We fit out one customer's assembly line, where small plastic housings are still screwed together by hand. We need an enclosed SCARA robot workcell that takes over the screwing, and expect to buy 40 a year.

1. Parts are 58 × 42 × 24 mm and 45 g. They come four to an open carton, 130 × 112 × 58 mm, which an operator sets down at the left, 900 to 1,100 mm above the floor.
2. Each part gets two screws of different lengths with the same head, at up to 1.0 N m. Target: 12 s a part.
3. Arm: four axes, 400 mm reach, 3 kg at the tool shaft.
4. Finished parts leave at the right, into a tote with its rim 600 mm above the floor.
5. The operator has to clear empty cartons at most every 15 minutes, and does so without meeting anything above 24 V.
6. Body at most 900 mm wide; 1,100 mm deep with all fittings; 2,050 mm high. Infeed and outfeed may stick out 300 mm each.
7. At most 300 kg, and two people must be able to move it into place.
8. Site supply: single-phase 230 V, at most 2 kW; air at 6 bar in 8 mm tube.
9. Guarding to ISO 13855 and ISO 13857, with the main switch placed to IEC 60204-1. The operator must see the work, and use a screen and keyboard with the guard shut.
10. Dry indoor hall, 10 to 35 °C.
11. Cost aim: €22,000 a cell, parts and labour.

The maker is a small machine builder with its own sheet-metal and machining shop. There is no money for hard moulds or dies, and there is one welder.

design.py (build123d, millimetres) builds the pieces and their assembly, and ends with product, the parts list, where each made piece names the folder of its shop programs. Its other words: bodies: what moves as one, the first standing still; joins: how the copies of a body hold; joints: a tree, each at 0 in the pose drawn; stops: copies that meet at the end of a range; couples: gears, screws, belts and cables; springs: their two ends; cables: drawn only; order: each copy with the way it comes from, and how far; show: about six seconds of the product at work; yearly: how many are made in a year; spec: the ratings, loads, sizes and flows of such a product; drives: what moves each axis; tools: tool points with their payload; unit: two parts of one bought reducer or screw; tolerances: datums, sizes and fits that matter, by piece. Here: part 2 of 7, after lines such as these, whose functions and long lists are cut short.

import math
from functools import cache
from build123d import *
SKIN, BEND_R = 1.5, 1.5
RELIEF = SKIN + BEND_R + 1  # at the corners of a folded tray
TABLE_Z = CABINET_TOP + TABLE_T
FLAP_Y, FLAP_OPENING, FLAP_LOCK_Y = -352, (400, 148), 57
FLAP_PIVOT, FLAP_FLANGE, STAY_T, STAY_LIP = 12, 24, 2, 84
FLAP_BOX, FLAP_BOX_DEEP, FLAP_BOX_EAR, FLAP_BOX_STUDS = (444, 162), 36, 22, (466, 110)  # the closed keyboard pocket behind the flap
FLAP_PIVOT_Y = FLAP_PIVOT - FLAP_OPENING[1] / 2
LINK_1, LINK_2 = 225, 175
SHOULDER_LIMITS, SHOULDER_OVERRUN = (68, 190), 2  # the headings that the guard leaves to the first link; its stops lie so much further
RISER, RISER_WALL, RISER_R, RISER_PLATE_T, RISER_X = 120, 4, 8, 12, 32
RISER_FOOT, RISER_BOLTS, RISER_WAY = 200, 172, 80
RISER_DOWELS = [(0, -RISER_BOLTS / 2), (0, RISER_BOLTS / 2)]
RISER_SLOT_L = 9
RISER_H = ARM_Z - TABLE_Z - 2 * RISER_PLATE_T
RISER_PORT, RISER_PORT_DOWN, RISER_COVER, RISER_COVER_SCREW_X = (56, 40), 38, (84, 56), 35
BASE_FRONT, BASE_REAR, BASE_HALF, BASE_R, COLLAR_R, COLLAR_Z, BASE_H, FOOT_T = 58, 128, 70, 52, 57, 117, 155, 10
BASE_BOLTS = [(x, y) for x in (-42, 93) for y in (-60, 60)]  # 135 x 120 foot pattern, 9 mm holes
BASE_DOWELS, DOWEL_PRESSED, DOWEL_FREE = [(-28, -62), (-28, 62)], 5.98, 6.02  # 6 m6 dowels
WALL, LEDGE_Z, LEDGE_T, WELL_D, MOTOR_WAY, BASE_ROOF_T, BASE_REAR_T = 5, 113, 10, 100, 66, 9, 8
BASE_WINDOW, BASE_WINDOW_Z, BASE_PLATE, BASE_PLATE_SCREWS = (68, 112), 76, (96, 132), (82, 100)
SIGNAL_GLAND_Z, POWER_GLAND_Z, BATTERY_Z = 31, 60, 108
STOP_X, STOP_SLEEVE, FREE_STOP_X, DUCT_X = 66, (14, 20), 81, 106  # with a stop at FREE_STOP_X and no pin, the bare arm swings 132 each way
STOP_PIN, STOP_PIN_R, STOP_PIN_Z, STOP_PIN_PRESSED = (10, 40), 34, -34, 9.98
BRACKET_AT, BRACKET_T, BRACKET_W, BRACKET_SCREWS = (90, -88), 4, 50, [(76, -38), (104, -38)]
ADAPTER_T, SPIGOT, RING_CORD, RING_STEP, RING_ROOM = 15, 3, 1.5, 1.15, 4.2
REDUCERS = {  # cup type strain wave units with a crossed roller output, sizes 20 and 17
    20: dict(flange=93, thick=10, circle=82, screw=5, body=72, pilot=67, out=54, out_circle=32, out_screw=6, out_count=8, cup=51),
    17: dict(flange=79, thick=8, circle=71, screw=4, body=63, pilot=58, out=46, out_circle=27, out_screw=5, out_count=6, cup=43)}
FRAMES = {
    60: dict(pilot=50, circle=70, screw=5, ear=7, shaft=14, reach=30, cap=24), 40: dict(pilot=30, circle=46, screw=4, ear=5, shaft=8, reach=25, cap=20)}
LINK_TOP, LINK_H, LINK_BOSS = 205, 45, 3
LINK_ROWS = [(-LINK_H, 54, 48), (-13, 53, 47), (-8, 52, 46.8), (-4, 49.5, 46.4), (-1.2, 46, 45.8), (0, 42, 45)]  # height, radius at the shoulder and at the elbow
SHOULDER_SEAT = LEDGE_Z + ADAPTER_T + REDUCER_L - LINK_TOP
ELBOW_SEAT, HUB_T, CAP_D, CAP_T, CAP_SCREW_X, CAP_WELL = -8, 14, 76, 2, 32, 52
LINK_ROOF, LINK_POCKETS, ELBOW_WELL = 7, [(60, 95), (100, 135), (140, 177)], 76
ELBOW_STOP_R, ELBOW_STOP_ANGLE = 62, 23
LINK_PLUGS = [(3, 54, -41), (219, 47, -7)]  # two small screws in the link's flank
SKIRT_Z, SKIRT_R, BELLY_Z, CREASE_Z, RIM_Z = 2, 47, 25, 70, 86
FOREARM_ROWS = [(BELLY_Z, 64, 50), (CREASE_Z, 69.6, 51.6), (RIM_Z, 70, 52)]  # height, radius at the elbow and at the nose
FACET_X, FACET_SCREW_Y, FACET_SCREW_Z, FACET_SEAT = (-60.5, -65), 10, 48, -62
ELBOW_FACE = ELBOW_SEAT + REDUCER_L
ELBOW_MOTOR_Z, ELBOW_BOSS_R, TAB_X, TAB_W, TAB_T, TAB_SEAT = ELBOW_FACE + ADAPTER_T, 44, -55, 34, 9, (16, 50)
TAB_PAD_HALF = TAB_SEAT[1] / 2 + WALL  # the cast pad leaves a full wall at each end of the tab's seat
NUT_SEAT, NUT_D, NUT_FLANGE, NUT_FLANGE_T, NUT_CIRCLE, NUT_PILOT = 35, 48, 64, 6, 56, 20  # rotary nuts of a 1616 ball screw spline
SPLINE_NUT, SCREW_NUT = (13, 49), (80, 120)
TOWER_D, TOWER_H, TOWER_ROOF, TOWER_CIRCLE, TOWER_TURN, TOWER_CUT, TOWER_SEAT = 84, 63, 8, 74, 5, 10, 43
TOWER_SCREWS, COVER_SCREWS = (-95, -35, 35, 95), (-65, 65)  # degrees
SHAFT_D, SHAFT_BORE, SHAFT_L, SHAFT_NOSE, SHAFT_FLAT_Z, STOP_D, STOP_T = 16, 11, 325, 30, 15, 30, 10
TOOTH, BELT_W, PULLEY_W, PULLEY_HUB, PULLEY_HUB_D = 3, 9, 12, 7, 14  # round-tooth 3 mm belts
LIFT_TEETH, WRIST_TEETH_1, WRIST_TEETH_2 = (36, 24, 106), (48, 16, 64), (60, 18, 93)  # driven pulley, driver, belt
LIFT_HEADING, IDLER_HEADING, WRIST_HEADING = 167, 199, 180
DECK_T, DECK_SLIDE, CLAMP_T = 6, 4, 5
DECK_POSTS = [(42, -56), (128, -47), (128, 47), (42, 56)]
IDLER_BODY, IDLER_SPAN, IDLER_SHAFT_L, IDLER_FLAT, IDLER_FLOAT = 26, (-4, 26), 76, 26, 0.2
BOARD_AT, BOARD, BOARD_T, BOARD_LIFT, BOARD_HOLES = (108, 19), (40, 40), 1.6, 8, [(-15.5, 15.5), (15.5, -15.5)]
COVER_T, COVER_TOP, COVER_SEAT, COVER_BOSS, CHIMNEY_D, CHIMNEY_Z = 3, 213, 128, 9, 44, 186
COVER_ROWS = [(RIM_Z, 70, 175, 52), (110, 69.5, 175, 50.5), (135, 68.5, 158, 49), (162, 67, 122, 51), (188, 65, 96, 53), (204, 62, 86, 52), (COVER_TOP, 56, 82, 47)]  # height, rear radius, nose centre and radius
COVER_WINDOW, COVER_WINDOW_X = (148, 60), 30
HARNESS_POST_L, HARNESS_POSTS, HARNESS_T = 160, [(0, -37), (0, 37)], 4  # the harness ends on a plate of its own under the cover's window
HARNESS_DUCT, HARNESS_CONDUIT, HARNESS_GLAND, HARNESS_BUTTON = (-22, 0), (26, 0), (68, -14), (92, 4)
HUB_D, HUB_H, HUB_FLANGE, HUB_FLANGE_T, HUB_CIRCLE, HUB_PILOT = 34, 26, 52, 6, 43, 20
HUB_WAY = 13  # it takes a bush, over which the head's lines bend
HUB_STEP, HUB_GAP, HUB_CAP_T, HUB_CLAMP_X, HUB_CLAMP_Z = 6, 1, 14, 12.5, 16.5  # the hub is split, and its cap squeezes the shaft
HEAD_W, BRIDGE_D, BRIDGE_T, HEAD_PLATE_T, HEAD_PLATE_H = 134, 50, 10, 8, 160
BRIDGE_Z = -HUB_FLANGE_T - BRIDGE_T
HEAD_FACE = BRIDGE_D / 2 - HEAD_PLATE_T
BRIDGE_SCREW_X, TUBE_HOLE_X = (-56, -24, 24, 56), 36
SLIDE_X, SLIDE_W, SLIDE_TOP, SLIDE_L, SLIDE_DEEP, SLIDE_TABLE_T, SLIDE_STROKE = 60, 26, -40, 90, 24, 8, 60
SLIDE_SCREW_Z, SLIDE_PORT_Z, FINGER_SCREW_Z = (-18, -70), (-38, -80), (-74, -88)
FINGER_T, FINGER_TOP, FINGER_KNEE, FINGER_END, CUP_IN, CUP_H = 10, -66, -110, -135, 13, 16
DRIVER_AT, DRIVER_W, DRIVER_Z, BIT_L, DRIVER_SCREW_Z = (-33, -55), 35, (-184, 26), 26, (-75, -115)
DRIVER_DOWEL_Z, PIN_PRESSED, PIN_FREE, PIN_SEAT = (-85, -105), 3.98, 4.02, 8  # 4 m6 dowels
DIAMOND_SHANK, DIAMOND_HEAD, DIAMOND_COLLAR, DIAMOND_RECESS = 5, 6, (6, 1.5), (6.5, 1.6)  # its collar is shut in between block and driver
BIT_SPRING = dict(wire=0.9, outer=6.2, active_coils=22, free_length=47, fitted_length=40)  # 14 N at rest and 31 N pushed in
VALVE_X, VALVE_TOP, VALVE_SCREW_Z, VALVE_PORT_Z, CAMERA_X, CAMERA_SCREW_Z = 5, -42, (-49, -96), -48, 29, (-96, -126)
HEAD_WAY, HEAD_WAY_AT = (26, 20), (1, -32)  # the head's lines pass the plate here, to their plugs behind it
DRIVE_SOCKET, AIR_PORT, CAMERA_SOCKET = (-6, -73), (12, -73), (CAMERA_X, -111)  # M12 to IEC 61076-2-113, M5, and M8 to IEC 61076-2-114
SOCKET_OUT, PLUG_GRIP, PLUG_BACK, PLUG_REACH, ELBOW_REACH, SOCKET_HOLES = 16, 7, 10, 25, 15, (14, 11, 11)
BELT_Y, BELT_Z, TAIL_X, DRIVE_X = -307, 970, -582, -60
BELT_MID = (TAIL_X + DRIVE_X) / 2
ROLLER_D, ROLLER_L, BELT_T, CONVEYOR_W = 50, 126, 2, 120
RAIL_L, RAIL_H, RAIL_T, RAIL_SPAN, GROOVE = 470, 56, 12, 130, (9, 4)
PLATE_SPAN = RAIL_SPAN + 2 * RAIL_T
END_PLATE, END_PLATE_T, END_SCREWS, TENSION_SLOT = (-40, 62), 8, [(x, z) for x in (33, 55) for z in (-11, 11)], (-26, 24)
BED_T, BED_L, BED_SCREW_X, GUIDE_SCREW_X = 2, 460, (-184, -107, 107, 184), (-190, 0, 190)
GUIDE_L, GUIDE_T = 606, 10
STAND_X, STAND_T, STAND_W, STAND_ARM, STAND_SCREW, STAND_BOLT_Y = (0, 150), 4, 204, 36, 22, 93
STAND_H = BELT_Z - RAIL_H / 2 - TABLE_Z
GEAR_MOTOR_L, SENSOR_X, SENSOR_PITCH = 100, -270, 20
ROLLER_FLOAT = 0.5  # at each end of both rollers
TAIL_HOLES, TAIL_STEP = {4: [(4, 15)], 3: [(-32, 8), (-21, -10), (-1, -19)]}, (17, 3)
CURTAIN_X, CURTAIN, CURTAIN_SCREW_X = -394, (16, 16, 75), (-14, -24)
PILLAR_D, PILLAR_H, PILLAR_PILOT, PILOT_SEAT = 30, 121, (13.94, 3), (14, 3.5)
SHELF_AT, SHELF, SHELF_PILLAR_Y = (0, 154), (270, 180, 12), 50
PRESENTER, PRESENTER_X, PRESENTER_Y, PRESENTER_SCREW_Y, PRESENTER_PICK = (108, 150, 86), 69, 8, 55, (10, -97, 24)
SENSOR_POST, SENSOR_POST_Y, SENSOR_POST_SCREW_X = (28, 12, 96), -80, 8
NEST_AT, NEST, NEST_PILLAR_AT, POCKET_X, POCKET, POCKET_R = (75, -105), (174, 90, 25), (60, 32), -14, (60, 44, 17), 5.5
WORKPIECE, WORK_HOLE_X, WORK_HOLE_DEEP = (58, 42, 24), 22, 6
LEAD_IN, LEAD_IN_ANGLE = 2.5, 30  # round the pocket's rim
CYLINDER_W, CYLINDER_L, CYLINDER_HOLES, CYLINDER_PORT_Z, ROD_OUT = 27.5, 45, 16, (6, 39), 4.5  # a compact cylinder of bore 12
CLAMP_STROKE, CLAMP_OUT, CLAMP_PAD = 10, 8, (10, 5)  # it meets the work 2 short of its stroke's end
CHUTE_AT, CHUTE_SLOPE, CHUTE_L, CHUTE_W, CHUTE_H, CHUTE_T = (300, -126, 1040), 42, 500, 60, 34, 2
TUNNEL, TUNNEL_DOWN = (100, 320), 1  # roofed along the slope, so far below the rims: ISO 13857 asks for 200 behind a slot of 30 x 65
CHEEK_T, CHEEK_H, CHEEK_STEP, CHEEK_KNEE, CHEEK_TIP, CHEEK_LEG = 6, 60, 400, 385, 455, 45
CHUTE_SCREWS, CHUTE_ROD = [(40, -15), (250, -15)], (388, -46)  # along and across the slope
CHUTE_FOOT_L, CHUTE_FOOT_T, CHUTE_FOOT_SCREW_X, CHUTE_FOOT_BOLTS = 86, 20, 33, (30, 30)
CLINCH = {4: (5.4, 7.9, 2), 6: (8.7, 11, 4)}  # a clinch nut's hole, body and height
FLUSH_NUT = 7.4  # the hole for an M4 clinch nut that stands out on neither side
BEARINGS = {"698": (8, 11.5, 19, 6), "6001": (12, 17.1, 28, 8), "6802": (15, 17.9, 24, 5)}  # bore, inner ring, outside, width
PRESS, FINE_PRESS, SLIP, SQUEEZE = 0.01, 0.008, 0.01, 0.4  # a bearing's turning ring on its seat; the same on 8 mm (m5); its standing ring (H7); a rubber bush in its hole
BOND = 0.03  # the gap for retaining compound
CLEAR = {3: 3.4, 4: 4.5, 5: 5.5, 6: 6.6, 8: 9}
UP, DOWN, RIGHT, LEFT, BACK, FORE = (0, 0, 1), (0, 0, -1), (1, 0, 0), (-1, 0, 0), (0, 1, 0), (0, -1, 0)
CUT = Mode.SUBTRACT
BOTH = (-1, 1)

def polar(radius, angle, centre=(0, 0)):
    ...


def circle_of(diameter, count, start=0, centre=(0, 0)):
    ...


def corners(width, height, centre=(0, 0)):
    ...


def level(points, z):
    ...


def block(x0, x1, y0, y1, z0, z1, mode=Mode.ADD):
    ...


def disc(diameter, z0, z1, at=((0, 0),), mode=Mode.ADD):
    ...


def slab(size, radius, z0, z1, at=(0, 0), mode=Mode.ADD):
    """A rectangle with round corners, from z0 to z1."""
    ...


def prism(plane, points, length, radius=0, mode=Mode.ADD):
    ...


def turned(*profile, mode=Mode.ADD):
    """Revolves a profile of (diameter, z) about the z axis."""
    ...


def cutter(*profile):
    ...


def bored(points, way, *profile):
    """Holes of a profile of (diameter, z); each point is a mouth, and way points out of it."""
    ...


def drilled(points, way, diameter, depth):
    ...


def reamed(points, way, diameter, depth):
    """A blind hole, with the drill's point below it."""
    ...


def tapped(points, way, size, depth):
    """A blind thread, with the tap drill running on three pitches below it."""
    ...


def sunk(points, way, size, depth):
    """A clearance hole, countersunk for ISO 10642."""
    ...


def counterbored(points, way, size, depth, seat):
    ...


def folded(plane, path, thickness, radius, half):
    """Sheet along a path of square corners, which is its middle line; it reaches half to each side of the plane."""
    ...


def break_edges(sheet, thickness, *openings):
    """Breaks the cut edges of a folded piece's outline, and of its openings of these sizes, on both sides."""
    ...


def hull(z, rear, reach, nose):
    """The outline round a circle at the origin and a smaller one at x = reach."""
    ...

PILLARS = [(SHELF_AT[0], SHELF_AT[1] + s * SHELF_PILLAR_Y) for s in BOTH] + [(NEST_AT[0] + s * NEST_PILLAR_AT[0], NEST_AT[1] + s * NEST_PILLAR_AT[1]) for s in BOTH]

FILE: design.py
def make_flap_stay():
    """Welded behind the door beside the flap, on x = 0: its web carries the pivot, and its lip stops the flap."""
    t, deep = STAY_T, FLAP_FLANGE
    with BuildPart() as stay:
        folded(Plane.XZ, [(18, -SKIN - t / 2), (t / 2, -SKIN - t / 2), (t / 2, -deep - t / 2), (-14, -deep - t / 2)], t, t, FLAP_OPENING[1] / 2)
        for s in BOTH:
            block(-20, 5, s * STAY_LIP / 2, s * FLAP_OPENING[1], t + 0.5 - deep, -deep - 5, CUT)
            drilled([(0, s * FLAP_PIVOT_Y, -FLAP_PIVOT)], LEFT, 5.1, t)
    return stay.part


def make_flap_box():
    """It shuts the flap's opening from behind, so that the open flap gives a keyboard's pocket and no way to the arm; the door's face is on z = 0."""
    x, y, floor, ear = (FLAP_BOX[0] - SKIN) / 2, (FLAP_BOX[1] - SKIN) / 2, SKIN / 2 - FLAP_BOX_DEEP, -1.5 * SKIN
    with BuildPart() as box:
        folded(Plane.XZ, [(-x - FLAP_BOX_EAR, ear), (-x, ear), (-x, floor), (x, floor), (x, ear), (x + FLAP_BOX_EAR, ear)], SKIN, BEND_R, FLAP_BOX[1] / 2 - RELIEF)
        folded(Plane.YZ, [(-y, -SKIN), (-y, floor), (y, floor), (y, -SKIN)], SKIN, BEND_R, FLAP_BOX[0] / 2 - RELIEF)
        drilled(level(corners(*FLAP_BOX_STUDS), -SKIN), UP, CLEAR[5], SKIN)
    return box.part


# ================================================================ riser
def make_riser_foot():
    """Upside down, with its seat on z = 0. One dowel locates it; the other only clocks it, in a slot that takes up the error of their pitch."""
    with BuildPart() as foot:
        slab((RISER_FOOT, RISER_FOOT), 8, -RISER_PLATE_T, 0)
        drilled([(0, 0, 0)], UP, RISER_WAY, RISER_PLATE_T)
        drilled(level(corners(RISER_BOLTS, RISER_BOLTS), 0), UP, CLEAR[8], RISER_PLATE_T)
        drilled([(*RISER_DOWELS[0], 0)], UP, DOWEL_FREE, RISER_PLATE_T)
        with BuildSketch(), Locations(RISER_DOWELS[1]):
            SlotOverall(RISER_SLOT_L, DOWEL_FREE, rotation=90)
        extrude(amount=-RISER_PLATE_T, mode=CUT)
    return foot.part


def make_riser_column():
    """Its top on z = 0."""
    with BuildPart() as column:
        slab((RISER, RISER), RISER_R, -RISER_H, 0)
        slab((RISER - 2 * RISER_WALL,) * 2, RISER_R - RISER_WALL, -RISER_H, 0, mode=CUT)
        with BuildSketch(Plane.XZ.offset(RISER / 2)):
            with Locations((0, -RISER_PORT_DOWN)):
                RectangleRounded(*RISER_PORT, 6)
        extrude(amount=-RISER_WALL, mode=CUT)
        drilled([(s * RISER_COVER_SCREW_X, -RISER / 2, -RISER_PORT_DOWN) for s in BOTH], FORE, 4, RISER_WALL)
    return column.part


def make_riser_top():
    """About the shoulder's axis; the arm stands on z = 0."""
    with BuildPart() as top:
        slab((BASE_FRONT + BASE_REAR, 2 * BASE_HALF + 8), 6, -RISER_PLATE_T, 0, ((BASE_REAR - BASE_FRONT) / 2, 0))
        drilled(level(BASE_BOLTS, 0), UP, 8, RISER_PLATE_T)
        drilled(level(BASE_DOWELS, 0), UP, DOWEL_PRESSED, RISER_PLATE_T)
    return top.part


def make_riser_cover():
    with BuildPart() as cover:
        slab(RISER_COVER, 2, 0, SKIN)
        slab((RISER_PORT[0] - 2, RISER_PORT[1] - 2), 5, 0, SKIN, mode=CUT)
        drilled([(s * RISER_COVER_SCREW_X, 0, SKIN) for s in BOTH], UP, CLEAR[4], SKIN)
    return cover.part


# ================================================================ base and shoulder
SHOULDER, ELBOW = REDUCERS[20], REDUCERS[17]
LARGE, SMALL = FRAMES[60], FRAMES[40]


def flange_holes(unit):
    return circle_of(unit["circle"], 8, 22.5)


def output_holes(unit):
    return circle_of(unit["out_circle"], unit["out_count"])


def motor_holes(frame, centre=(0, 0), count=4):
    return circle_of(frame["circle"], count, 45, centre)


def d_plan(radius, rear, corner, z0, z1):
    """Round toward -x, square toward +x."""
    with BuildSketch(Plane.XY.offset(z0), mode=Mode.PRIVATE) as outline:
        with BuildLine():
            Polyline((0, -radius), (rear, -radius), (rear, radius), (0, radius))
            ThreePointArc((0, radius), (-radius, 0), (0, -radius))
        make_face()
        fillet(outline.vertices().group_by(Axis.X)[-1], corner)
    extrude(outline.sketch, amount=z1 - z0)


@cache
def base_skin():
    """The base's outside; the mould parts on y = 0."""
    with BuildPart(mode=Mode.PRIVATE) as skin:
        prism(Plane.YZ.offset(-BASE_FRONT - 2), [(-BASE_HALF, 0), (BASE_HALF, 0), (BASE_HALF, FOOT_T + 1.5), (0, FOOT_T + 3.1), (-BASE_HALF, FOOT_T + 1.5)], BASE_FRONT + BASE_REAR + 20)
        d_plan(BASE_R, BASE_REAR, 5, 0, BASE_H)
        fillet([e for e in skin.edges(Select.NEW) if e.center().Z > FOOT_T], 3)
        with BuildSketch():
            Polygon((-BASE_FRONT, -BASE_HALF), (BASE_REAR, -BASE_HALF), (BASE_REAR, BASE_HALF), (-BASE_FRONT, BASE_HALF), (-BASE_FRONT - 1.6, 0), align=None)
            fillet([v for v in vertices() if abs(v.Y) > 1], 8)
        extrude(amount=BASE_H, mode=Mode.INTERSECT)
        loft([hull(z, r, 70, r - 6) for z, r in ((COLLAR_Z - 8, BASE_R - 1), (COLLAR_Z, COLLAR_R), (BASE_H - 2, COLLAR_R), (BASE_H, COLLAR_R - 1.5))], ruled=True)
    return skin.part


@cache
def base_room(past=1):
    """What the core leaves: the motor's room, the reducer's well and the rear window. It runs past the faces."""
    inner, rear = BASE_R - WALL, BASE_REAR - BASE_REAR_T
    with BuildPart(mode=Mode.PRIVATE) as chest:
        slab((rear - 40, 2 * inner), 3, LEDGE_Z - LEDGE_T - 10, BASE_H - BASE_ROOF_T, ((rear + 40) / 2, 0))
        disc(WELL_D + 12, LEDGE_Z - LEDGE_T, BASE_H, mode=CUT)
        fillet(chest.edges().group_by(Axis.Z)[-1], 2.5)
    with BuildPart(mode=Mode.PRIVATE) as pit:
        disc(WELL_D, LEDGE_Z + 3, BASE_H + past)
        fillet(pit.edges().sort_by(Axis.Z)[0], 2.4)
    with BuildPart(mode=Mode.PRIVATE) as room:
        d_plan(inner, rear, 3, -past, LEDGE_Z - LEDGE_T)
        fillet(room.edges().group_by(Axis.Z)[-1], 2.5)
        add([chest.part, pit.part])
        slab((MOTOR_WAY, MOTOR_WAY), 8, LEDGE_Z - LEDGE_T, LEDGE_Z + 3)
        with BuildSketch(Plane.YZ.offset(rear - 1)):
            with Locations((0, BASE_WINDOW_Z)):
                RectangleRounded(*BASE_WINDOW, 8)
        extrude(amount=BASE_REAR_T + 1 + past)
    return room.part


BASE_PLATE_HOLES = [(BASE_REAR, y, z) for y, z in corners(*BASE_PLATE_SCREWS, (0, BASE_WINDOW_Z))]


def make_base():
    with BuildPart() as base:
        add(base_skin())
        add(base_room(), mode=CUT)
        bored([(0, 0, LEDGE_Z + 4)], UP, (SHOULDER["flange"] + 2.04, 0), (SHOULDER["flange"] + 2.04, -1), (SHOULDER["flange"] + 0.04, -2), (SHOULDER["flange"] + 0.04, -4))
        drilled(level(flange_holes(SHOULDER), LEDGE_Z), UP, SHOULDER["screw"], LEDGE_T)
        counterbored(level(BASE_BOLTS, FOOT_T + 4), UP, 8, FOOT_T + 4, 4)
        drilled(level(BASE_DOWELS, 0), DOWN, DOWEL_FREE, FOOT_T + 3)
        drilled([(STOP_X, 0, BASE_H)], UP, 8, BASE_ROOF_T)
        drilled([(FREE_STOP_X, 0, BASE_H)], UP, 6, BASE_ROOF_T)
        drilled([(DUCT_X, 0, BASE_H)], UP, 25, BASE_ROOF_T)  # M25 x 1.5
        drilled(level(BRACKET_SCREWS, BASE_H), UP, 5, BASE_ROOF_T)
        drilled(BASE_PLATE_HOLES, RIGHT, 4, BASE_REAR_T)
    return base.part


def make_base_plate():
    with BuildPart() as plate:
        slab(BASE_PLATE, 5, 0, 2)
        drilled(level(corners(*BASE_PLATE_SCREWS), 2), UP, CLEAR[4], 2)
        for z, d in ((SIGNAL_GLAND_Z, 16.3), (POWER_GLAND_Z, 20.3)):
            drilled([(0, z - BASE_WINDOW_Z, 2)], UP, d, 2)
        drilled([(s * 22, BATTERY_Z - BASE_WINDOW_Z, 2) for s in BOTH], UP, CLEAR[3], 2)
    return plate.part


def make_conduit_bracket():
    with BuildPart() as bracket:
        with BuildSketch():
            with Locations((BRACKET_AT[0], (BRACKET_AT[1] - 28 - BRACKET_W / 2) / 2)):
                RectangleRounded(BRACKET_W, BRACKET_W / 2 - 28 - BRACKET_AT[1], 8)
        extrude(amount=BRACKET_T)
        drilled([(*BRACKET_AT, BRACKET_T)], UP, 32.5, BRACKET_T)
        sunk(level(BRACKET_SCREWS, BRACKET_T), UP, 5, BRACKET_T)
    return bracket.part


def sealed_seat(unit, depth=SPIGOT + 0.2):
    """The recess for a reducer's or motor's spigot, with the step for its O-ring: a profile of (diameter, depth)."""
    pilot = unit["pilot"] + 0.03
    return (unit["pilot"] + RING_ROOM, 0), (unit["pilot"] + RING_ROOM, -RING_STEP), (pilot, -RING_STEP), (pilot, -depth)


def make_motor_flange():
    """The motor seats on z = 0, the reducer on top."""
    outer = SHOULDER["flange"]
    with BuildPart() as flange:
        turned((0, 0), (outer - 1, 0), (outer, 0.5), (outer, ADAPTER_T - 0.5), (outer - 1, ADAPTER_T), (0, ADAPTER_T))
        bored([(0, 0, 0)], DOWN, *sealed_seat(LARGE, ADAPTER_T))
        bored([(0, 0, ADAPTER_T)], UP, *sealed_seat(SHOULDER))
        drilled(level(flange_holes(SHOULDER), ADAPTER_T), UP, CLEAR[5], ADAPTER_T)
        tapped(level(motor_holes(LARGE), 0), DOWN, 5, 8.2)
    return flange.part


# ================================================================ first link
ELBOW_STOPS = [polar(ELBOW_STOP_R, 180 + s * ELBOW_STOP_ANGLE, (LINK_1, 0)) for s in BOTH]
CAP_SCREWS = [(s * CAP_SCREW_X, 0) for s in BOTH]
# The link's flank meets the base's stop at one end of its swing, and this pin meets it at the other.
STOP_PIN_ANGLE = 360 - SHOULDER_LIMITS[1] - SHOULDER_OVERRUN - math.degrees(math.asin((STOP_SLEEVE[0] + STOP_PIN[0]) / 2 / STOP_X))
STOP_PIN_WAY, STOP_PIN_MOUTH, STOP_PIN_SEAT = (*polar(1, STOP_PIN_ANGLE), 0), (*polar(LINK_ROWS[0][1], STOP_PIN_ANGLE), STOP_PIN_Z), LINK_ROWS[0][1] - STOP_PIN_R + 2


@cache
def link_casting():
    """The first link as cast, its top on z = 0; it is drawn along z."""
    rows = [hull(z, shoulder, LINK_1, elbow) for z, shoulder, elbow in LINK_ROWS]
    with BuildPart(mode=Mode.PRIVATE) as pockets:
        for x0, x1 in LINK_POCKETS:
            half = LINK_ROWS[0][1] - WALL - 1.5 - x1 / 40
            with BuildSketch(Plane.XY.offset(-LINK_H - 1)) as mouth, Locations(((x0 + x1) / 2, 0)):
                RectangleRounded(x1 - x0 + 1.4, 2 * half + 1.4, 7)
            with BuildSketch(Plane.XY.offset(-LINK_ROOF)) as roof, Locations(((x0 + x1) / 2, 0)):
                RectangleRounded(x1 - x0 - 1.4, 2 * half - 1.4, 5.6)
            loft()
        fillet(pockets.edges().group_by(Axis.Z)[-1], 3)
    with BuildPart(mode=Mode.PRIVATE) as link:
        loft(rows[:2], ruled=True)
        loft(rows[1:])
        turned((0, -LINK_H - LINK_BOSS), (100, -LINK_H - LINK_BOSS), (107.6, -LINK_H), (0, -LINK_H))
        add(pockets.part, mode=CUT)
        bored([(0, 0, 1)], UP, (CAP_WELL, 0), (CAP_WELL - 2, SHOULDER_SEAT + HUB_T + 4), (CAP_WELL - 8, SHOULDER_SEAT + HUB_T + 1))
        bored([(LINK_1, 0, -LINK_H - 1)], DOWN, (ELBOW_WELL + 4, 0), (ELBOW_WELL + 2, -LINK_H - ELBOW_SEAT + HUB_T + 4), (ELBOW_WELL - 4, -LINK_H - ELBOW_SEAT + HUB_T + 1))
    return link.part


def make_first_link():
    shoulder_deep = SHOULDER_SEAT + LINK_H + LINK_BOSS
    with BuildPart() as link:
        add(link_casting())
        bored([(0, 0, -LINK_H - LINK_BOSS)], DOWN, (76, 0), (76, 2 - shoulder_deep), (SHOULDER["out"] + 1.03, 2 - shoulder_deep), (SHOULDER["out"] + 0.03, 1.5 - shoulder_deep), (SHOULDER["out"] + 0.03, -shoulder_deep))
        bored([(0, 0, 0)], UP, (CAP_D + 0.6, 0), (CAP_D + 0.6, -CAP_T), (44, -CAP_T), (44, SHOULDER_SEAT + HUB_T))
        drilled(level(output_holes(SHOULDER), SHOULDER_SEAT + HUB_T), UP, CLEAR[6], HUB_T)
        tapped(level(CAP_SCREWS, -CAP_T), UP, 3, 8)
        bored([(LINK_1, 0, 0)], UP, (67, 0), (67, ELBOW_SEAT + 2), (ELBOW["out"] + 1.03, ELBOW_SEAT + 2), (ELBOW["out"] + 0.03, ELBOW_SEAT + 1.5), (ELBOW["out"] + 0.03, ELBOW_SEAT))
        drilled([(LINK_1, 0, ELBOW_SEAT - HUB_T - 3)], DOWN, 40, 3)
        drilled([(LINK_1 + x, y, ELBOW_SEAT) for x, y in output_holes(ELBOW)], UP, CLEAR[5], HUB_T)
        drilled(level(ELBOW_STOPS, 0), UP, 6, LINK_ROOF)
        reamed([STOP_PIN_MOUTH], STOP_PIN_WAY, STOP_PIN_PRESSED, STOP_PIN_SEAT)
        tapped(LINK_PLUGS, BACK, 4, 7)
    return link.part


def make_link_cap():
    with BuildPart() as cap:
        disc(CAP_D, -CAP_T, 0)
        drilled(level(CAP_SCREWS, 0), UP, CLEAR[3], CAP_T)
    return cap.part


# ================================================================ forearm; x runs from the elbow to the shaft, z = 0 is the first link's top
def pitch_radius(teeth):
    return teeth * TOOTH / (2 * math.pi)


def belt_span(stage):
    """The distance between the axes at which the stage's belt is taut."""
    r1, r2, span = pitch_radius(stage[0]), pitch_radius(stage[1]), 100
    for _ in range(20):
        lean = math.asin((r1 - r2) / span)
        span = (stage[2] * TOOTH - r1 * (math.pi + 2 * lean) - r2 * (math.pi - 2 * lean)) / (2 * math.cos(lean))
    return span


SHAFT_AT = (LINK_2, 0)
LIFT_AT = polar(belt_span(LIFT_TEETH), LIFT_HEADING, SHAFT_AT)
IDLER_AT = polar(belt_span(WRIST_TEETH_2), IDLER_HEADING, SHAFT_AT)
WRIST_AT = polar(belt_span(WRIST_TEETH_1), WRIST_HEADING, IDLER_AT)
NUT_HOLES = circle_of(NUT_CIRCLE, 6)

TOWER_HOLES = [polar(TOWER_CIRCLE / 2, a) for a in TOWER_SCREWS]
TOWER_COVER_HOLES = [polar(TOWER_CIRCLE / 2, a) for a in COVER_SCREWS]
COVER_BOSSES = [polar(TOWER_CIRCLE / 2, a + TOWER_TURN, SHAFT_AT) for a in COVER_SCREWS]
FACET_SCREWS = [(FACET_SEAT, s * FACET_SCREW_Y, FACET_SCREW_Z) for s in BOTH]
BOARD_POSTS = [(BOARD_AT[0] + x, BOARD_AT[1] + y) for x, y in BOARD_HOLES]


@cache
def forearm_casting():
    """The forearm as cast: a tub that is drawn along z and parts at its rim."""
    # The patternmaker fillets the feet of its bosses and keel to R 3
    floor = BELLY_Z + WALL
    with BuildPart(mode=Mode.PRIVATE) as room:
        loft([hull(floor, FOREARM_ROWS[0][1] - WALL + 0.5, LINK_2, FOREARM_ROWS[0][2] - WALL + 0.5), hull(RIM_Z + 1, FOREARM_ROWS[2][1] - WALL - 0.5, LINK_2, FOREARM_ROWS[2][2] - WALL + 0.5)], ruled=True)
        prism(Plane.XZ.offset(-50), [(TAB_X + 3.1, floor - 1), (TAB_X + 1.6, RIM_Z + 2), (-80, RIM_Z + 2), (-80, floor - 1)], 100, mode=CUT)
        fillet(room.edges().group_by(Axis.Z)[0], 3)
        turned((0, floor - 1), (2 * ELBOW_BOSS_R + 3, floor - 1), (2 * ELBOW_BOSS_R, ELBOW_MOTOR_Z + 2), (0, ELBOW_MOTOR_Z + 2), mode=CUT)
        prism(Plane.YZ.offset(TAB_X - 1), [(-TAB_PAD_HALF - 2, floor - 1), (TAB_PAD_HALF + 2, floor - 1), (TAB_PAD_HALF, ELBOW_MOTOR_Z + 2), (-TAB_PAD_HALF, ELBOW_MOTOR_Z + 2)], 30, mode=CUT)
        prism(Plane.XZ.offset(-70), [(LINK_2 - 52, floor - 1), (LINK_2 - 48, NUT_SEAT + 2), (LINK_2 + 60, NUT_SEAT + 2), (LINK_2 + 60, floor - 1)], 140, mode=CUT)
        for x, y in DECK_POSTS:  # posts for the motor deck, blended into the wall
            with BuildSketch(Plane.XY.offset(floor - 1)), Locations((x, y + math.copysign(10, y))):
                SlotCenterToCenter(20, 14, rotation=90)
            with BuildSketch(Plane.XY.offset(RIM_Z + 2)), Locations((x, y + math.copysign(10, y))):
                SlotCenterToCenter(20, 11, rotation=90)
            loft(mode=CUT)
    with BuildPart(mode=Mode.PRIVATE) as tub:
        loft([hull(z, rear, LINK_2, nose) for z, rear, nose in FOREARM_ROWS], ruled=True)
        turned((0, SKIRT_Z), (2 * SKIRT_R, SKIRT_Z), (2 * SKIRT_R + 1, SKIRT_Z + 3), (2 * FOREARM_ROWS[0][1] - 0.6, BELLY_Z), (0, BELLY_Z))
        with BuildSketch(Plane.XY.offset(SKIRT_Z + 0.5)), Locations((58, 0)):  # the keel that meets the elbow's stops
            RectangleRounded(30, 15, 4)
        with BuildSketch(Plane.XY.offset(BELLY_Z)), Locations((62, 0)):
            RectangleRounded(38, 17, 5)
        loft()
        prism(Plane.XZ.offset(-40), [(FACET_X[0] + 1, BELLY_Z - 10), (FACET_X[1], CREASE_Z - 1), (FACET_X[1] - 7, CREASE_Z + 1), (-80, CREASE_Z + 1), (-80, BELLY_Z - 10)], 80, mode=CUT)
        add(room.part, mode=CUT)
        bored([(0, 0, SKIRT_Z - 1)], DOWN, (86, 0), (84, SKIRT_Z + 2.5 - ELBOW_FACE), (81, SKIRT_Z + 1 - ELBOW_FACE))
    return tub.part


def make_forearm():
    with BuildPart() as forearm:
        add(forearm_casting())
        drilled([(0, 0, ELBOW_FACE - 3)], DOWN, ELBOW["flange"] + 2, 3)
        bored([(0, 0, ELBOW_FACE)], DOWN, *sealed_seat(ELBOW))
        tapped(level(flange_holes(ELBOW), ELBOW_FACE), DOWN, 4, 9.5)
        drilled([(0, 0, ELBOW_MOTOR_Z + 3)], UP, 2 * ELBOW_BOSS_R + 4, 3)
        bored([(0, 0, ELBOW_MOTOR_Z)], UP, *sealed_seat(LARGE, ADAPTER_T))
        tapped(level(motor_holes(LARGE) + HARNESS_POSTS, ELBOW_MOTOR_Z), UP, 5, 8.2)
        bored([(*SHAFT_AT, NUT_SEAT + 3)], UP, (TOWER_D + 2, 0), (TOWER_D + 2, -3), (NUT_D + 1.03, -3), (NUT_D + 0.03, -3.5), (NUT_D + 0.03, BELLY_Z - NUT_SEAT - 3))
        seats = [(LINK_2 + x, y) for x, y in NUT_HOLES] + [polar(TOWER_CIRCLE / 2, a + TOWER_TURN, SHAFT_AT) for a in TOWER_SCREWS]
        drilled(level(seats, NUT_SEAT), UP, 4, NUT_SEAT - BELLY_Z)
        tapped(level(DECK_POSTS, RIM_Z), UP, 4, 12)
        slab(TAB_SEAT, 7, FACET_SCREW_Z - 10, RIM_Z, (TAB_X + TAB_SEAT[0] / 2, 0), CUT)  # seat for the cover's tab
        counterbored([(x - 4, y, z) for x, y, z in FACET_SCREWS], LEFT, 4, 4 + TAB_X - FACET_SEAT, 4)
    return forearm.part


def make_nut_tower():
    """It is centred on the spline nut's flange and carries the screw nut; the belts come in from -x."""
    bore, seat, under = NUT_FLANGE + 0.04, NUT_D + 0.03, TOWER_H - TOWER_ROOF
    with BuildPart() as tower:
        turned((bore + 1, 0), (TOWER_D - 1, 0), (TOWER_D, 0.5), (TOWER_D, TOWER_H - 0.5), (TOWER_D - 1, TOWER_H), (seat + 1, TOWER_H), (seat, TOWER_H - 0.5), (seat, under), (bore, under), (bore, 0.5))
        block(-TOWER_D, -TOWER_CUT, -TOWER_D, TOWER_D, 0, under - 6, CUT)
        bored(level(TOWER_HOLES, TOWER_H), UP, (7.5, 0), (7.5, TOWER_SEAT - TOWER_H), (CLEAR[4], TOWER_SEAT - TOWER_H), (CLEAR[4], -TOWER_H))
        drilled(level(NUT_HOLES, TOWER_H), UP, 4, TOWER_ROOF)
        tapped(level(TOWER_COVER_HOLES, TOWER_H), UP, 3, 12)
    return tower.part


def make_motor_deck():
    """Its slots let both motors and the idler slide along x, which tightens the belts."""
    with BuildPart() as deck:
        with BuildSketch():
            Polygon((32, -61), (133, -52), (133, -36), (129, -20), (129, 20), (133, 36), (133, 52), (32, 61), align=None)
            fillet([v for v in vertices() if abs(v.Y) < 50], 20)
            fillet([v for v in vertices() if abs(v.Y) > 50], 5)
            for centre in (LIFT_AT, IDLER_AT, WRIST_AT):
                with Locations(centre):
                    SlotCenterToCenter(DECK_SLIDE, SMALL["pilot"] + 0.4, mode=CUT)
                with Locations(*motor_holes(SMALL, centre, 2)):
                    SlotCenterToCenter(DECK_SLIDE, CLEAR[4], mode=CUT)
        extrude(amount=DECK_T)
        drilled(level(DECK_POSTS, DECK_T), UP, CLEAR[4], DECK_T)
        drilled(level(BOARD_POSTS, DECK_T), UP, 3, DECK_T)
    return deck.part


def make_clamp_ring():
    with BuildPart() as ring:
        slab((42, 42), 6, -CLAMP_T, 0)
        drilled([(0, 0, 0)], UP, SMALL["pilot"] + 1, CLAMP_T)
        drilled(level(motor_holes(SMALL, count=2), 0), UP, 4, CLAMP_T)
    return ring.part


def make_idler_housing():
    """It has a 40 mm motor's flange, and a 698 bearing slides into each end, with retaining compound."""
    (low, high), seat, deep = IDLER_SPAN, BEARINGS["698"][2] + BOND, BEARINGS["698"][3]
    with BuildPart() as housing:
        turned((20, low), (SMALL["pilot"] - 1, low), (SMALL["pilot"], low + 0.5), (SMALL["pilot"], 0), (54, 0), (54, SMALL["ear"]), (IDLER_BODY, SMALL["ear"]), (IDLER_BODY, high), (20, high),
               (seat, high - 0.5), (seat, high - deep), (16.5, high - deep), (16.5, low + deep + IDLER_FLOAT), (seat, low + deep + IDLER_FLOAT), (seat, low + 0.5))
        for s in BOTH:
            block(s * 20, s * 30, -30, 30, 0, SMALL["ear"], CUT)
        drilled(level(motor_holes(SMALL, count=2), SMALL["ear"]), UP, CLEAR[4], SMALL["ear"])
    return housing.part


def make_idler_shaft():
    """The pulleys slide on below the seat of its bearings."""
    free, seat, span = SMALL["shaft"] - 0.02, BEARINGS["698"][0] + FINE_PRESS, IDLER_SPAN[1] - IDLER_SPAN[0]
    with BuildPart() as shaft:
        turned((0, -IDLER_SHAFT_L), (free - 1, -IDLER_SHAFT_L), (free, 0.5 - IDLER_SHAFT_L), (free, -span - 1), (seat, -span), (seat, 0), (11, 0), (11, 2), (0, 2))
        block(3.5, 5, -5, 5, -IDLER_SHAFT_L, IDLER_FLAT - IDLER_SHAFT_L, CUT)
    return shaft.part


def make_brake_board():
    with BuildPart() as board:
        slab(BOARD, 2, 0, BOARD_T)
        drilled(level(BOARD_HOLES, BOARD_T), UP, 3.2, BOARD_T)
    return board.part


def make_harness_plate():
    """It stands on two posts of the forearm and takes the pull of duct and conduit, so that the cover lifts off along them with every lead plugged in."""
    with BuildPart() as plate:
        extrude(hull(-HARNESS_T, 47.5, 76, 30).moved(Pos(3, 0)), amount=HARNESS_T, dir=UP)
        for at, d in ((HARNESS_DUCT, 25.5), (HARNESS_CONDUIT, 32.5), (HARNESS_GLAND, 16.5), (HARNESS_BUTTON, 12.4)):
            drilled([(*at, 0)], UP, d, HARNESS_T)
        sunk(level(HARNESS_POSTS, 0), UP, 5, HARNESS_T)
    return plate.part


def make_forearm_cover():
    t = COVER_T
    inside = [(z - (1 if k == 0 else t * (k >= len(COVER_ROWS) - 2) * (0.5 + 0.5 * (z == COVER_TOP))), rear - t, reach - 0.6 * t * (1 < k < 5), nose - t) for k, (z, rear, reach, nose) in enumerate(COVER_ROWS)]
    with BuildPart(mode=Mode.PRIVATE) as webs:  # each boss of the nose runs out into the wall
        with BuildSketch(Plane.XY.offset(NUT_SEAT + TOWER_H)):
            for a in COVER_SCREWS:
                with Locations(polar(TOWER_CIRCLE / 2 + 10, a + TOWER_TURN, SHAFT_AT)):
                    SlotCenterToCenter(20, COVER_BOSS, rotation=a + TOWER_TURN)
        extrude(amount=COVER_SEAT - NUT_SEAT - TOWER_H)
        loft([hull(z, rear - 1, reach, nose - 1) for z, rear, reach, nose in COVER_ROWS], mode=Mode.INTERSECT)
    with BuildPart() as cover:
        loft([hull(*row) for row in COVER_ROWS])
        with Locations(SHAFT_AT):
            add(cutter((CHIMNEY_D - 3, 0), (CHIMNEY_D, -1.5), (CHIMNEY_D + 2, SCREW_NUT[1] + 4 - CHIMNEY_Z)).moved(Pos(0, 0, CHIMNEY_Z)))
        loft([hull(*row) for row in inside], mode=CUT)
        drilled([(*SHAFT_AT, CHIMNEY_Z)], UP, CHIMNEY_D - 2 * t, CHIMNEY_Z - SCREW_NUT[1] + 10)
        add(webs.part)
        counterbored(level(COVER_BOSSES, COVER_SEAT + 20), UP, 3, COVER_SEAT + 20 - NUT_SEAT - TOWER_H, 20)
        prism(Plane.XZ.offset(-TAB_W / 2), [(TAB_X, FACET_SCREW_Z - 8), (TAB_X + TAB_T, FACET_SCREW_Z - 8), (TAB_X + TAB_T, RIM_Z + 6), (TAB_X - 10.8, RIM_Z + 30), (TAB_X - 11.5, RIM_Z + 2), (TAB_X, RIM_Z + 2)], TAB_W)
        drilled([(TAB_X, y, z) for _, y, z in FACET_SCREWS], LEFT, 5, TAB_T)  # for M4 inserts
        with BuildSketch(Plane.XY.offset(COVER_TOP)), Locations((COVER_WINDOW_X, 0)):
            SlotOverall(*COVER_WINDOW)
        extrude(amount=-t, mode=CUT)
    return cover.part


# ================================================================ head
HUB_HOLES = circle_of(HUB_CIRCLE, 4, 45)
HEAD_HOLES = {  # x, z of the screws that come through the head's plate from behind
    "slides": [(s * SLIDE_X, SLIDE_TOP + z) for s in BOTH for z in SLIDE_SCREW_Z], "driver": [(DRIVER_AT[0], z) for z in DRIVER_SCREW_Z],
    "valve": [(VALVE_X, z) for z in VALVE_SCREW_Z], "camera": [(CAMERA_X, z) for z in CAMERA_SCREW_Z]}
DRIVER_BACK = DRIVER_AT[1] + DRIVER_W / 2
BLOCK_PINS = [((0, y - sum(DRIVER_SCREW_Z) / 2, z), way) for z, way in ((0, DOWN), (HEAD_FACE - DRIVER_BACK, UP)) for y in DRIVER_DOWEL_Z]
DIAMOND_AT = BLOCK_PINS[-1][0]


def make_head_hub():
    bore, low = SHAFT_D + 0.03, -HUB_FLANGE_T
    with BuildPart() as hub:
        turned((HUB_WAY, low - 2), (HUB_WAY + 2, low - 3), (HUB_PILOT - 1.04, low - 3), (HUB_PILOT - 0.04, low - 2.5), (HUB_PILOT - 0.04, low), (HUB_FLANGE, low), (HUB_FLANGE, 0), (HUB_D, 0), (HUB_D, HUB_H - 0.5), (HUB_D - 1, HUB_H),
               (bore + 1, HUB_H), (bore, HUB_H - 0.5), (bore, 0), (HUB_WAY, 0))
        block(-HUB_D, HUB_D, -HUB_GAP / 2, HUB_D, HUB_STEP, HUB_H, CUT)
        drilled(level(HUB_HOLES, 0), UP, CLEAR[4], HUB_FLANGE_T)
        drilled([(s * HUB_CLAMP_X, -HUB_GAP / 2, HUB_CLAMP_Z) for s in BOTH], BACK, 4, HUB_D / 2)
        drilled([(0, -HUB_D / 2, SHAFT_FLAT_Z)], FORE, 6, HUB_D / 2)  # an M6 set screw on the shaft's flat clocks it
    return hub.part


def make_hub_cap():
    """About the shaft's axis, its top on z = 0."""
    high = HUB_H - HUB_STEP - HUB_GAP
    with BuildPart() as cap:
        slab((HUB_D + 1, HUB_CAP_T - HUB_GAP / 2), 1, -high, 0, (0, (HUB_CAP_T + HUB_GAP / 2) / 2))
        disc(SHAFT_D, -high, 0, mode=CUT)
        drilled([(s * HUB_CLAMP_X, HUB_CAP_T, HUB_CLAMP_Z - HUB_H) for s in BOTH], BACK, CLEAR[4], HUB_CAP_T)
    return cap.part


def make_head_bridge():
    with BuildPart() as bridge:
        slab((HEAD_W, BRIDGE_D), 3, -BRIDGE_T, 0)
        bored([(0, 0, 0)], UP, (HUB_PILOT + 1, 0), (HUB_PILOT, -0.5), (HUB_PILOT, -BRIDGE_T))
        drilled(level(HUB_HOLES, 0), UP, 4, BRIDGE_T)
        drilled([(s * TUBE_HOLE_X, 2, 0) for s in BOTH], UP, 14, BRIDGE_T)
        drilled([(x, HEAD_FACE + HEAD_PLATE_T / 2, 0) for x in BRIDGE_SCREW_X], UP, CLEAR[4], BRIDGE_T)
    return bridge.part


def make_head_plate():
    """Its front on z = 0, y up from the shaft's end."""
    x, top, low = HEAD_W / 2, BRIDGE_Z, BRIDGE_Z - HEAD_PLATE_H
    with BuildPart() as plate:
        prism(Plane.XY.offset(-HEAD_PLATE_T), [(-x, top), (-x, low + 30), (24 - x, low), (x - 24, low), (x, low + 30), (x, top)], HEAD_PLATE_T, 2)
        slab((26, 52), 6, -HEAD_PLATE_T, 0, (-3, low + 42), CUT)
        slab((20, 40), 6, -HEAD_PLATE_T, 0, (34, top - 36), CUT)
        slab(HEAD_WAY, 6, -HEAD_PLATE_T, 0, HEAD_WAY_AT, CUT)
        for at, d in zip((DRIVE_SOCKET, AIR_PORT, CAMERA_SOCKET), SOCKET_HOLES):
            drilled([(*at, 0)], UP, d, HEAD_PLATE_T)
        drilled(level([p for group in HEAD_HOLES.values() for p in group], 0), UP, CLEAR[4], HEAD_PLATE_T)
        drilled([(DRIVER_AT[0], z, 0) for z in DRIVER_DOWEL_Z], UP, PIN_FREE, HEAD_PLATE_T)
        tapped([(bx, top, -HEAD_PLATE_T / 2) for bx in BRIDGE_SCREW_X], BACK, 4, 12)
    return plate.part


def make_driver_block():
    """It lies on the head's plate at z = 0, y up."""
    middle = sum(DRIVER_SCREW_Z) / 2
    with BuildPart() as spacer:
        slab((20, 56), 3, 0, HEAD_FACE - DRIVER_BACK)
        drilled([(0, z - middle, 0) for z in DRIVER_SCREW_Z], DOWN, CLEAR[4], HEAD_FACE - DRIVER_BACK)
        for mouth, way in BLOCK_PINS:
            reamed([mouth], way, PIN_PRESSED, PIN_SEAT)
        drilled([DIAMOND_AT], UP, *DIAMOND_RECESS)
    return spacer.part


def make_bit_spring():
    return make_ring(BIT_SPRING["outer"] - 2 * BIT_SPRING["wire"], BIT_SPRING["outer"], BIT_SPRING["fitted_length"])


def make_finger():
    """x runs outward from the slide's middle, y up from the slide's top."""
    w = SLIDE_W / 2
    with BuildPart() as finger:
        prism(Plane.XY.offset(-FINGER_T / 2), [(-w, FINGER_TOP), (-w, FINGER_KNEE), (-CUP_IN - 7, FINGER_KNEE - 10), (-CUP_IN - 7, FINGER_END), (7 - CUP_IN, FINGER_END), (w, FINGER_KNEE), (w, FINGER_TOP)], FINGER_T, 3.5)
        drilled([(0, z, FINGER_T / 2) for z in FINGER_SCREW_Z], UP, CLEAR[4], FINGER_T)
        tapped([(-CUP_IN, FINGER_END, 0)], FORE, 5, 8)
    return finger.part


# ================================================================ conveyor
RAIL_END_SCREWS = [(s * (BELT_MID - TAIL_X - x), z) for s in BOTH for x, z in END_SCREWS]
GUIDE_W = RAIL_T + END_PLATE_T
RAIL_SECTION = [(-RAIL_T / 2, -RAIL_H / 2), (RAIL_T / 2, -RAIL_H / 2), (RAIL_T / 2, RAIL_H / 2), (-RAIL_T / 2, RAIL_H / 2), (-RAIL_T / 2, GROOVE[0] / 2),
                (GROOVE[1] - RAIL_T / 2, GROOVE[0] / 2), (GROOVE[1] - RAIL_T / 2, -GROOVE[0] / 2), (-RAIL_T / 2, -GROOVE[0] / 2)]


def make_conveyor_rail():
    """Along x; its grooved face looks to -y."""
    with BuildPart() as rail:
        prism(Plane.YZ.offset(-RAIL_L / 2), RAIL_SECTION, RAIL_L)
        drilled([(x, -RAIL_T / 2, z) for x, z in RAIL_END_SCREWS], FORE, 4, RAIL_T)
        drilled([(x, RAIL_T / 2, 0) for x in BED_SCREW_X], BACK, CLEAR[4], RAIL_T)
        tapped([(x, 0, RAIL_H / 2) for x in GUIDE_SCREW_X], UP, 4, 12)
        tapped([(x, 0, -RAIL_H / 2) for x in (-STAND_X[1], *STAND_X)], DOWN, 5, 12)
    return rail.part


def end_plate():
    """About the roller's axis, its outside on top; the rail lies toward +x."""
    with BuildSketch(mode=Mode.PRIVATE) as outline:
        with Locations((sum(END_PLATE) / 2, 0)):
            Rectangle(END_PLATE[1] - END_PLATE[0], RAIL_H)
        fillet(outline.vertices().group_by(Axis.X)[0], 10)
        fillet(outline.vertices().group_by(Axis.X)[-1], 1)
    extrude(outline.sketch, amount=END_PLATE_T)
    counterbored(level(END_SCREWS, END_PLATE_T), UP, 4, END_PLATE_T, 4.4)


def make_tail_plate():
    with BuildPart() as plate:
        end_plate()
        with BuildSketch(), Locations((sum(TENSION_SLOT) / 2, 0)):
            SlotOverall(TENSION_SLOT[1] - TENSION_SLOT[0], 12.1)
        extrude(amount=END_PLATE_T, mode=CUT)
        drilled([(END_PLATE[0], 0, END_PLATE_T / 2)], LEFT, CLEAR[4], TENSION_SLOT[0] - END_PLATE[0] + 2)
        slab((60, 20), 9, 0, END_PLATE_T, (TAIL_STEP[0] + 30, RAIL_H / 2 - TAIL_STEP[1] + 10), CUT)
        for size, points in TAIL_HOLES.items():
            drilled(level(points, END_PLATE_T), UP, size, END_PLATE_T)
    return plate.part


def make_drive_plate():
    """The bearing floats in its seat; the gear motor's shaft locates the roller."""
    seat, deep = BEARINGS["6802"][2] + SLIP, BEARINGS["6802"][3] + ROLLER_FLOAT
    with BuildPart() as plate:
        end_plate()
        bored([(0, 0, 0)], DOWN, (seat + 1, 0), (seat, -0.5), (seat, -deep), (21, -deep), (21, -END_PLATE_T))
        drilled(level(circle_of(SMALL["circle"], 4, 45), END_PLATE_T), UP, 4, END_PLATE_T)
    return plate.part


def make_tail_roller():
    h, seat = ROLLER_L / 2, BEARINGS["6001"][2] - PRESS
    with BuildPart() as roller:
        turned((29, -h), (ROLLER_D - 1, -h), (ROLLER_D, 0.5 - h), (ROLLER_D, h - 0.5), (ROLLER_D - 1, h), (29, h), (seat, h - 0.5), (seat, h - 8), (24, h - 8), (24, 8 - h), (seat, 8 - h), (seat, 0.5 - h))
    return roller.part


def make_tail_axle():
    h = PLATE_SPAN / 2 + END_PLATE_T
    journal = BEARINGS["6001"][0] - 0.03  # the rings slide on
    with BuildPart() as axle:
        turned((0, -h), (journal - 1, -h), (journal, 0.5 - h), (journal, h - 0.5), (journal - 1, h), (0, h))
        drilled([(-6, 0, s * (h - END_PLATE_T / 2)) for s in BOTH], LEFT, 4, 12)
    return axle.part


def make_drive_roller():
    """Its flanges guide the belt; the gear motor's shaft goes into its +z end."""
    h, neck, end, seat = ROLLER_L / 2, PLATE_SPAN / 2, PLATE_SPAN / 2 + 5, BEARINGS["6802"][0] + PRESS
    half = [(seat - 1, end), (seat, end - 0.5), (seat, neck), (17.5, neck), (17.5, h), (ROLLER_D + 4, h), (ROLLER_D + 5, h - 0.5), (ROLLER_D + 5, CONVEYOR_W / 2 + 0.4), (ROLLER_D, CONVEYOR_W / 2 + 0.4)]
    with BuildPart() as roller:
        turned((0, end), *half, *[(d, -z) for d, z in half[::-1]], (0, -end))
        bored([(0, 0, end)], UP, (8.02, 0), (8.02, -24), (7.8, -24), (7.8, -26), (0.01, -27.4))
        drilled([(8.75, 0, neck - 7)], RIGHT, 4, 8.75)
    return roller.part


def make_belt_bed():
    """The belt slides on its top; z = 0 is the rollers' axis."""
    y, z = (RAIL_SPAN - BED_T) / 2, (ROLLER_D - BED_T) / 2
    with BuildPart() as bed:
        folded(Plane.YZ, [(-y, -10), (-y, z), (y, z), (y, -10)], BED_T, BED_T, BED_L / 2)
        for s in BOTH:
            drilled([(x, s * RAIL_SPAN / 2, 0) for x in BED_SCREW_X], (0, s, 0), CLINCH[4][0], BED_T)
    return bed.part


def make_belt_stand():
    t = STAND_T
    with BuildPart() as stand:
        folded(Plane.XZ, [(-STAND_ARM, STAND_H - t / 2), (0, STAND_H - t / 2), (0, t / 2), (STAND_ARM, t / 2)], t, t, STAND_W / 2)
        drilled([(-STAND_SCREW, s * (RAIL_SPAN + RAIL_T) / 2, STAND_H) for s in BOTH], UP, CLEAR[5], t)
        drilled([(STAND_SCREW, s * STAND_BOLT_Y, t) for s in BOTH], UP, CLEAR[6], t)
    return stand.part


def make_belt_guide():
    """y = 0 is the middle of the rail under it."""
    with BuildPart() as guide:
        slab((GUIDE_L, GUIDE_W), 8, 0, GUIDE_T, (0, -END_PLATE_T / 2))
        sunk([(x, 0, GUIDE_T) for x in GUIDE_SCREW_X], UP, 4, GUIDE_T)
        drilled([(SENSOR_X + s * SENSOR_PITCH / 2, -END_PLATE_T / 2, GUIDE_T) for s in BOTH], UP, 3, GUIDE_T)
        drilled([(s * (CURTAIN_X + x - BELT_MID), -END_PLATE_T / 2, GUIDE_T) for s in BOTH for x in CURTAIN_SCREW_X], UP, 3, GUIDE_T)
    return guide.part


# ================================================================ stations
PRESENTER_SCREWS = [(s * PRESENTER_X, PRESENTER_Y + k * PRESENTER_SCREW_Y) for s in BOTH for k in BOTH]
SENSOR_POST_SCREWS = [(s * SENSOR_POST_SCREW_X, SENSOR_POST_Y) for s in BOTH]
SHELF_SEATS, NEST_SEATS = ([(x - at[0], y - at[1]) for x, y in pair] for at, pair in ((SHELF_AT, PILLARS[:2]), (NEST_AT, PILLARS[2:])))
WORK_X, NEST_FLOOR = POCKET_X + (WORKPIECE[0] - POCKET[0]) / 2, NEST[2] - POCKET[2]
ROD_END = CYLINDER_L + ROD_OUT + CLAMP_OUT
CLAMP_X, CLAMP_Z = WORK_X + WORKPIECE[0] / 2 + CLAMP_PAD[1] + ROD_END, NEST_FLOOR + CYLINDER_W / 2
CLAMP_SCREWS = [(NEST[0] / 2, s * CYLINDER_HOLES / 2, CLAMP_Z - CYLINDER_HOLES / 2) for s in BOTH]
NEST_POCKETS = {"work's pocket": (POCKET[:2], (POCKET_X, 0)), "cylinder's bay": ((48, 76), (CLAMP_X - 24, -18)), "rod's way": ((30, 14), (22, 0))}  # size and middle


def make_pillar():
    """Its pilot locates the nest or the shelf."""
    pilot, top = PILLAR_PILOT[0], PILLAR_H + PILLAR_PILOT[1]
    with BuildPart() as pillar:
        turned((0, 0), (PILLAR_D - 2, 0), (PILLAR_D, 1), (PILLAR_D, PILLAR_H - 1), (PILLAR_D - 2, PILLAR_H), (pilot, PILLAR_H), (pilot, top - 0.5), (pilot - 1, top), (0, top))
        tapped([(0, 0, 0)], DOWN, 8, 21)
        tapped([(0, 0, top)], UP, 8, 21)
    return pillar.part


def pilot_seats(points):
    d, deep = PILOT_SEAT
    bored(level(points, 0), DOWN, (d + 1, 0), (d, -0.5), (d, -deep))


def make_shelf():
    t = SHELF[2]
    with BuildPart() as shelf:
        slab(SHELF[:2], 5, 0, t)
        sunk(level(SHELF_SEATS, t), UP, 8, t)
        pilot_seats(SHELF_SEATS)
        drilled(level(PRESENTER_SCREWS + SENSOR_POST_SCREWS, t), UP, CLEAR[5], t)
    return shelf.part


def make_sensor_post():
    """Its face on z = 0, y up from the shelf."""
    w, t, h = SENSOR_POST
    with BuildPart() as post:
        slab((w, h), 1, -t, 0, (0, h / 2))
        with BuildSketch(), Locations(*[(s * 6, 40) for s in BOTH]):
            SlotOverall(40, CLEAR[4], rotation=90)
        extrude(amount=-t, mode=CUT)
        tapped([(s * SENSOR_PITCH / 2, h, -t / 2) for s in BOTH], BACK, 3, 9)
        tapped([(x, 0, -t / 2) for x, _ in SENSOR_POST_SCREWS], FORE, 5, 10)
    return post.part


def make_nest():
    """The cylinder lies sunk against the end wall, so that it presses the work on the pocket's side and not over its rim."""
    t = NEST[2]
    with BuildPart() as nest:
        slab(NEST[:2], 5, 0, t)
        for size, middle in NEST_POCKETS.values():
            slab(size, POCKET_R, NEST_FLOOR, t, middle, CUT)
        with BuildSketch(Plane.XY.offset(t - LEAD_IN / math.tan(math.radians(LEAD_IN_ANGLE)))), Locations((POCKET_X, 0)):
            RectangleRounded(*POCKET[:2], POCKET_R)
        extrude(amount=POCKET[2], taper=-LEAD_IN_ANGLE, mode=CUT)
        counterbored(level(NEST_SEATS, t), UP, 8, t, 10)
        pilot_seats(NEST_SEATS)
        drilled(CLAMP_SCREWS, RIGHT, CLEAR[4], NEST[0] / 2 - CLAMP_X)
    return nest.part


def down_slope(along, across):
    """A point of the chute's side, in x and z from the top of its upper end."""
    x, z = polar(along, -CHUTE_SLOPE)
    return polar(across, 90 - CHUTE_SLOPE, (x, z))


CHEEK_FOOT_SCREWS = [(CHEEK_LEG - CHUTE_FOOT_L / 2 + s * CHUTE_FOOT_SCREW_X, TABLE_Z + CHUTE_FOOT_T / 2 - CHUTE_AT[2]) for s in BOTH]


def make_chute(deburred=True):
    """x runs down the slope; its rims lie on z = 0."""
    y, z = (CHUTE_W - CHUTE_T) / 2, CHUTE_T / 2 - CHUTE_H
    with BuildPart() as chute:
        folded(Plane.YZ.offset(CHUTE_L / 2), [(-y, 0), (-y, z), (y, z), (y, 0)], CHUTE_T, CHUTE_T, CHUTE_L / 2)
        for s in BOTH:
            drilled([(along, s * CHUTE_W / 2, across) for along, across in CHUTE_SCREWS], (0, s, 0), FLUSH_NUT, CHUTE_T)
        if deburred:
            break_edges(chute, CHUTE_T)
    return chute.part


def make_chute_roof():
    """Welded between the chute's walls: the tunnel lets a part out, and no hand in."""
    with BuildPart() as roof:
        slab((TUNNEL[1] - TUNNEL[0], CHUTE_W - 2 * CHUTE_T), 1, -CHUTE_T - TUNNEL_DOWN, -TUNNEL_DOWN, (sum(TUNNEL) / 2, 0))
    return roof.part

def make_chute_cheek():
    floor, heel, slope = TABLE_Z - CHUTE_AT[2], CHEEK_LEG - CHUTE_FOOT_L, math.radians(CHUTE_SLOPE)
    armpit = (CHEEK_LEG, -CHEEK_LEG * math.tan(slope) - CHEEK_H / math.cos(slope))
    outline = [(0, 0), (heel, floor + CHUTE_FOOT_T), (heel, floor), (CHEEK_LEG, floor), armpit, down_slope(CHEEK_KNEE, -CHEEK_H), down_slope(CHEEK_TIP, -CHUTE_H - 5), down_slope(CHEEK_TIP, -CHUTE_H), down_slope(CHEEK_STEP, -CHUTE_H), down_slope(CHEEK_STEP, 0)]
    with BuildPart() as cheek:
        prism(Plane.XY.offset(-CHEEK_T / 2), outline, CHEEK_T, 1.5)
        drilled(level([down_slope(*p) for p in CHUTE_SCREWS], CHEEK_T / 2), UP, CLEAR[4], CHEEK_T)
        drilled([(*down_slope(*CHUTE_ROD), CHEEK_T / 2)], UP, CLEAR[5], CHEEK_T)
        drilled(level(CHEEK_FOOT_SCREWS, CHEEK_T / 2), UP, CLEAR[6], CHEEK_T)
    return cheek.part


def make_chute_foot():
    with BuildPart() as foot:
        slab((CHUTE_FOOT_L, CHUTE_W), 2, 0, CHUTE_FOOT_T)
        drilled(level(corners(*CHUTE_FOOT_BOLTS), CHUTE_FOOT_T), UP, CLEAR[6], CHUTE_FOOT_T)
        for s in BOTH:
            tapped([(k * CHUTE_FOOT_SCREW_X, s * CHUTE_W / 2, CHUTE_FOOT_T / 2) for k in BOTH], (0, s, 0), 6, 12)
    return foot.part


def make_chute_rod():
    h = CHUTE_W / 2
    with BuildPart() as rod:
        turned((0, -h), (11, -h), (12, 0.5 - h), (12, h - 0.5), (11, h), (0, h))
        for s in BOTH:
            tapped([(0, 0, s * h)], (0, 0, s), 5, 12)
    return rod.part


# ================================================================ standard fasteners
KEY = {3: 2.5, 4: 3, 5: 4, 6: 5, 8: 6}
LOW_KEY = {3: 2, 4: 2.5, 5: 3, 6: 4, 8: 5}


def shank(d, length, top=0):
    return (0, -length), (0.8 * d, -length), (d, 0.1 * d - length), (d, top)
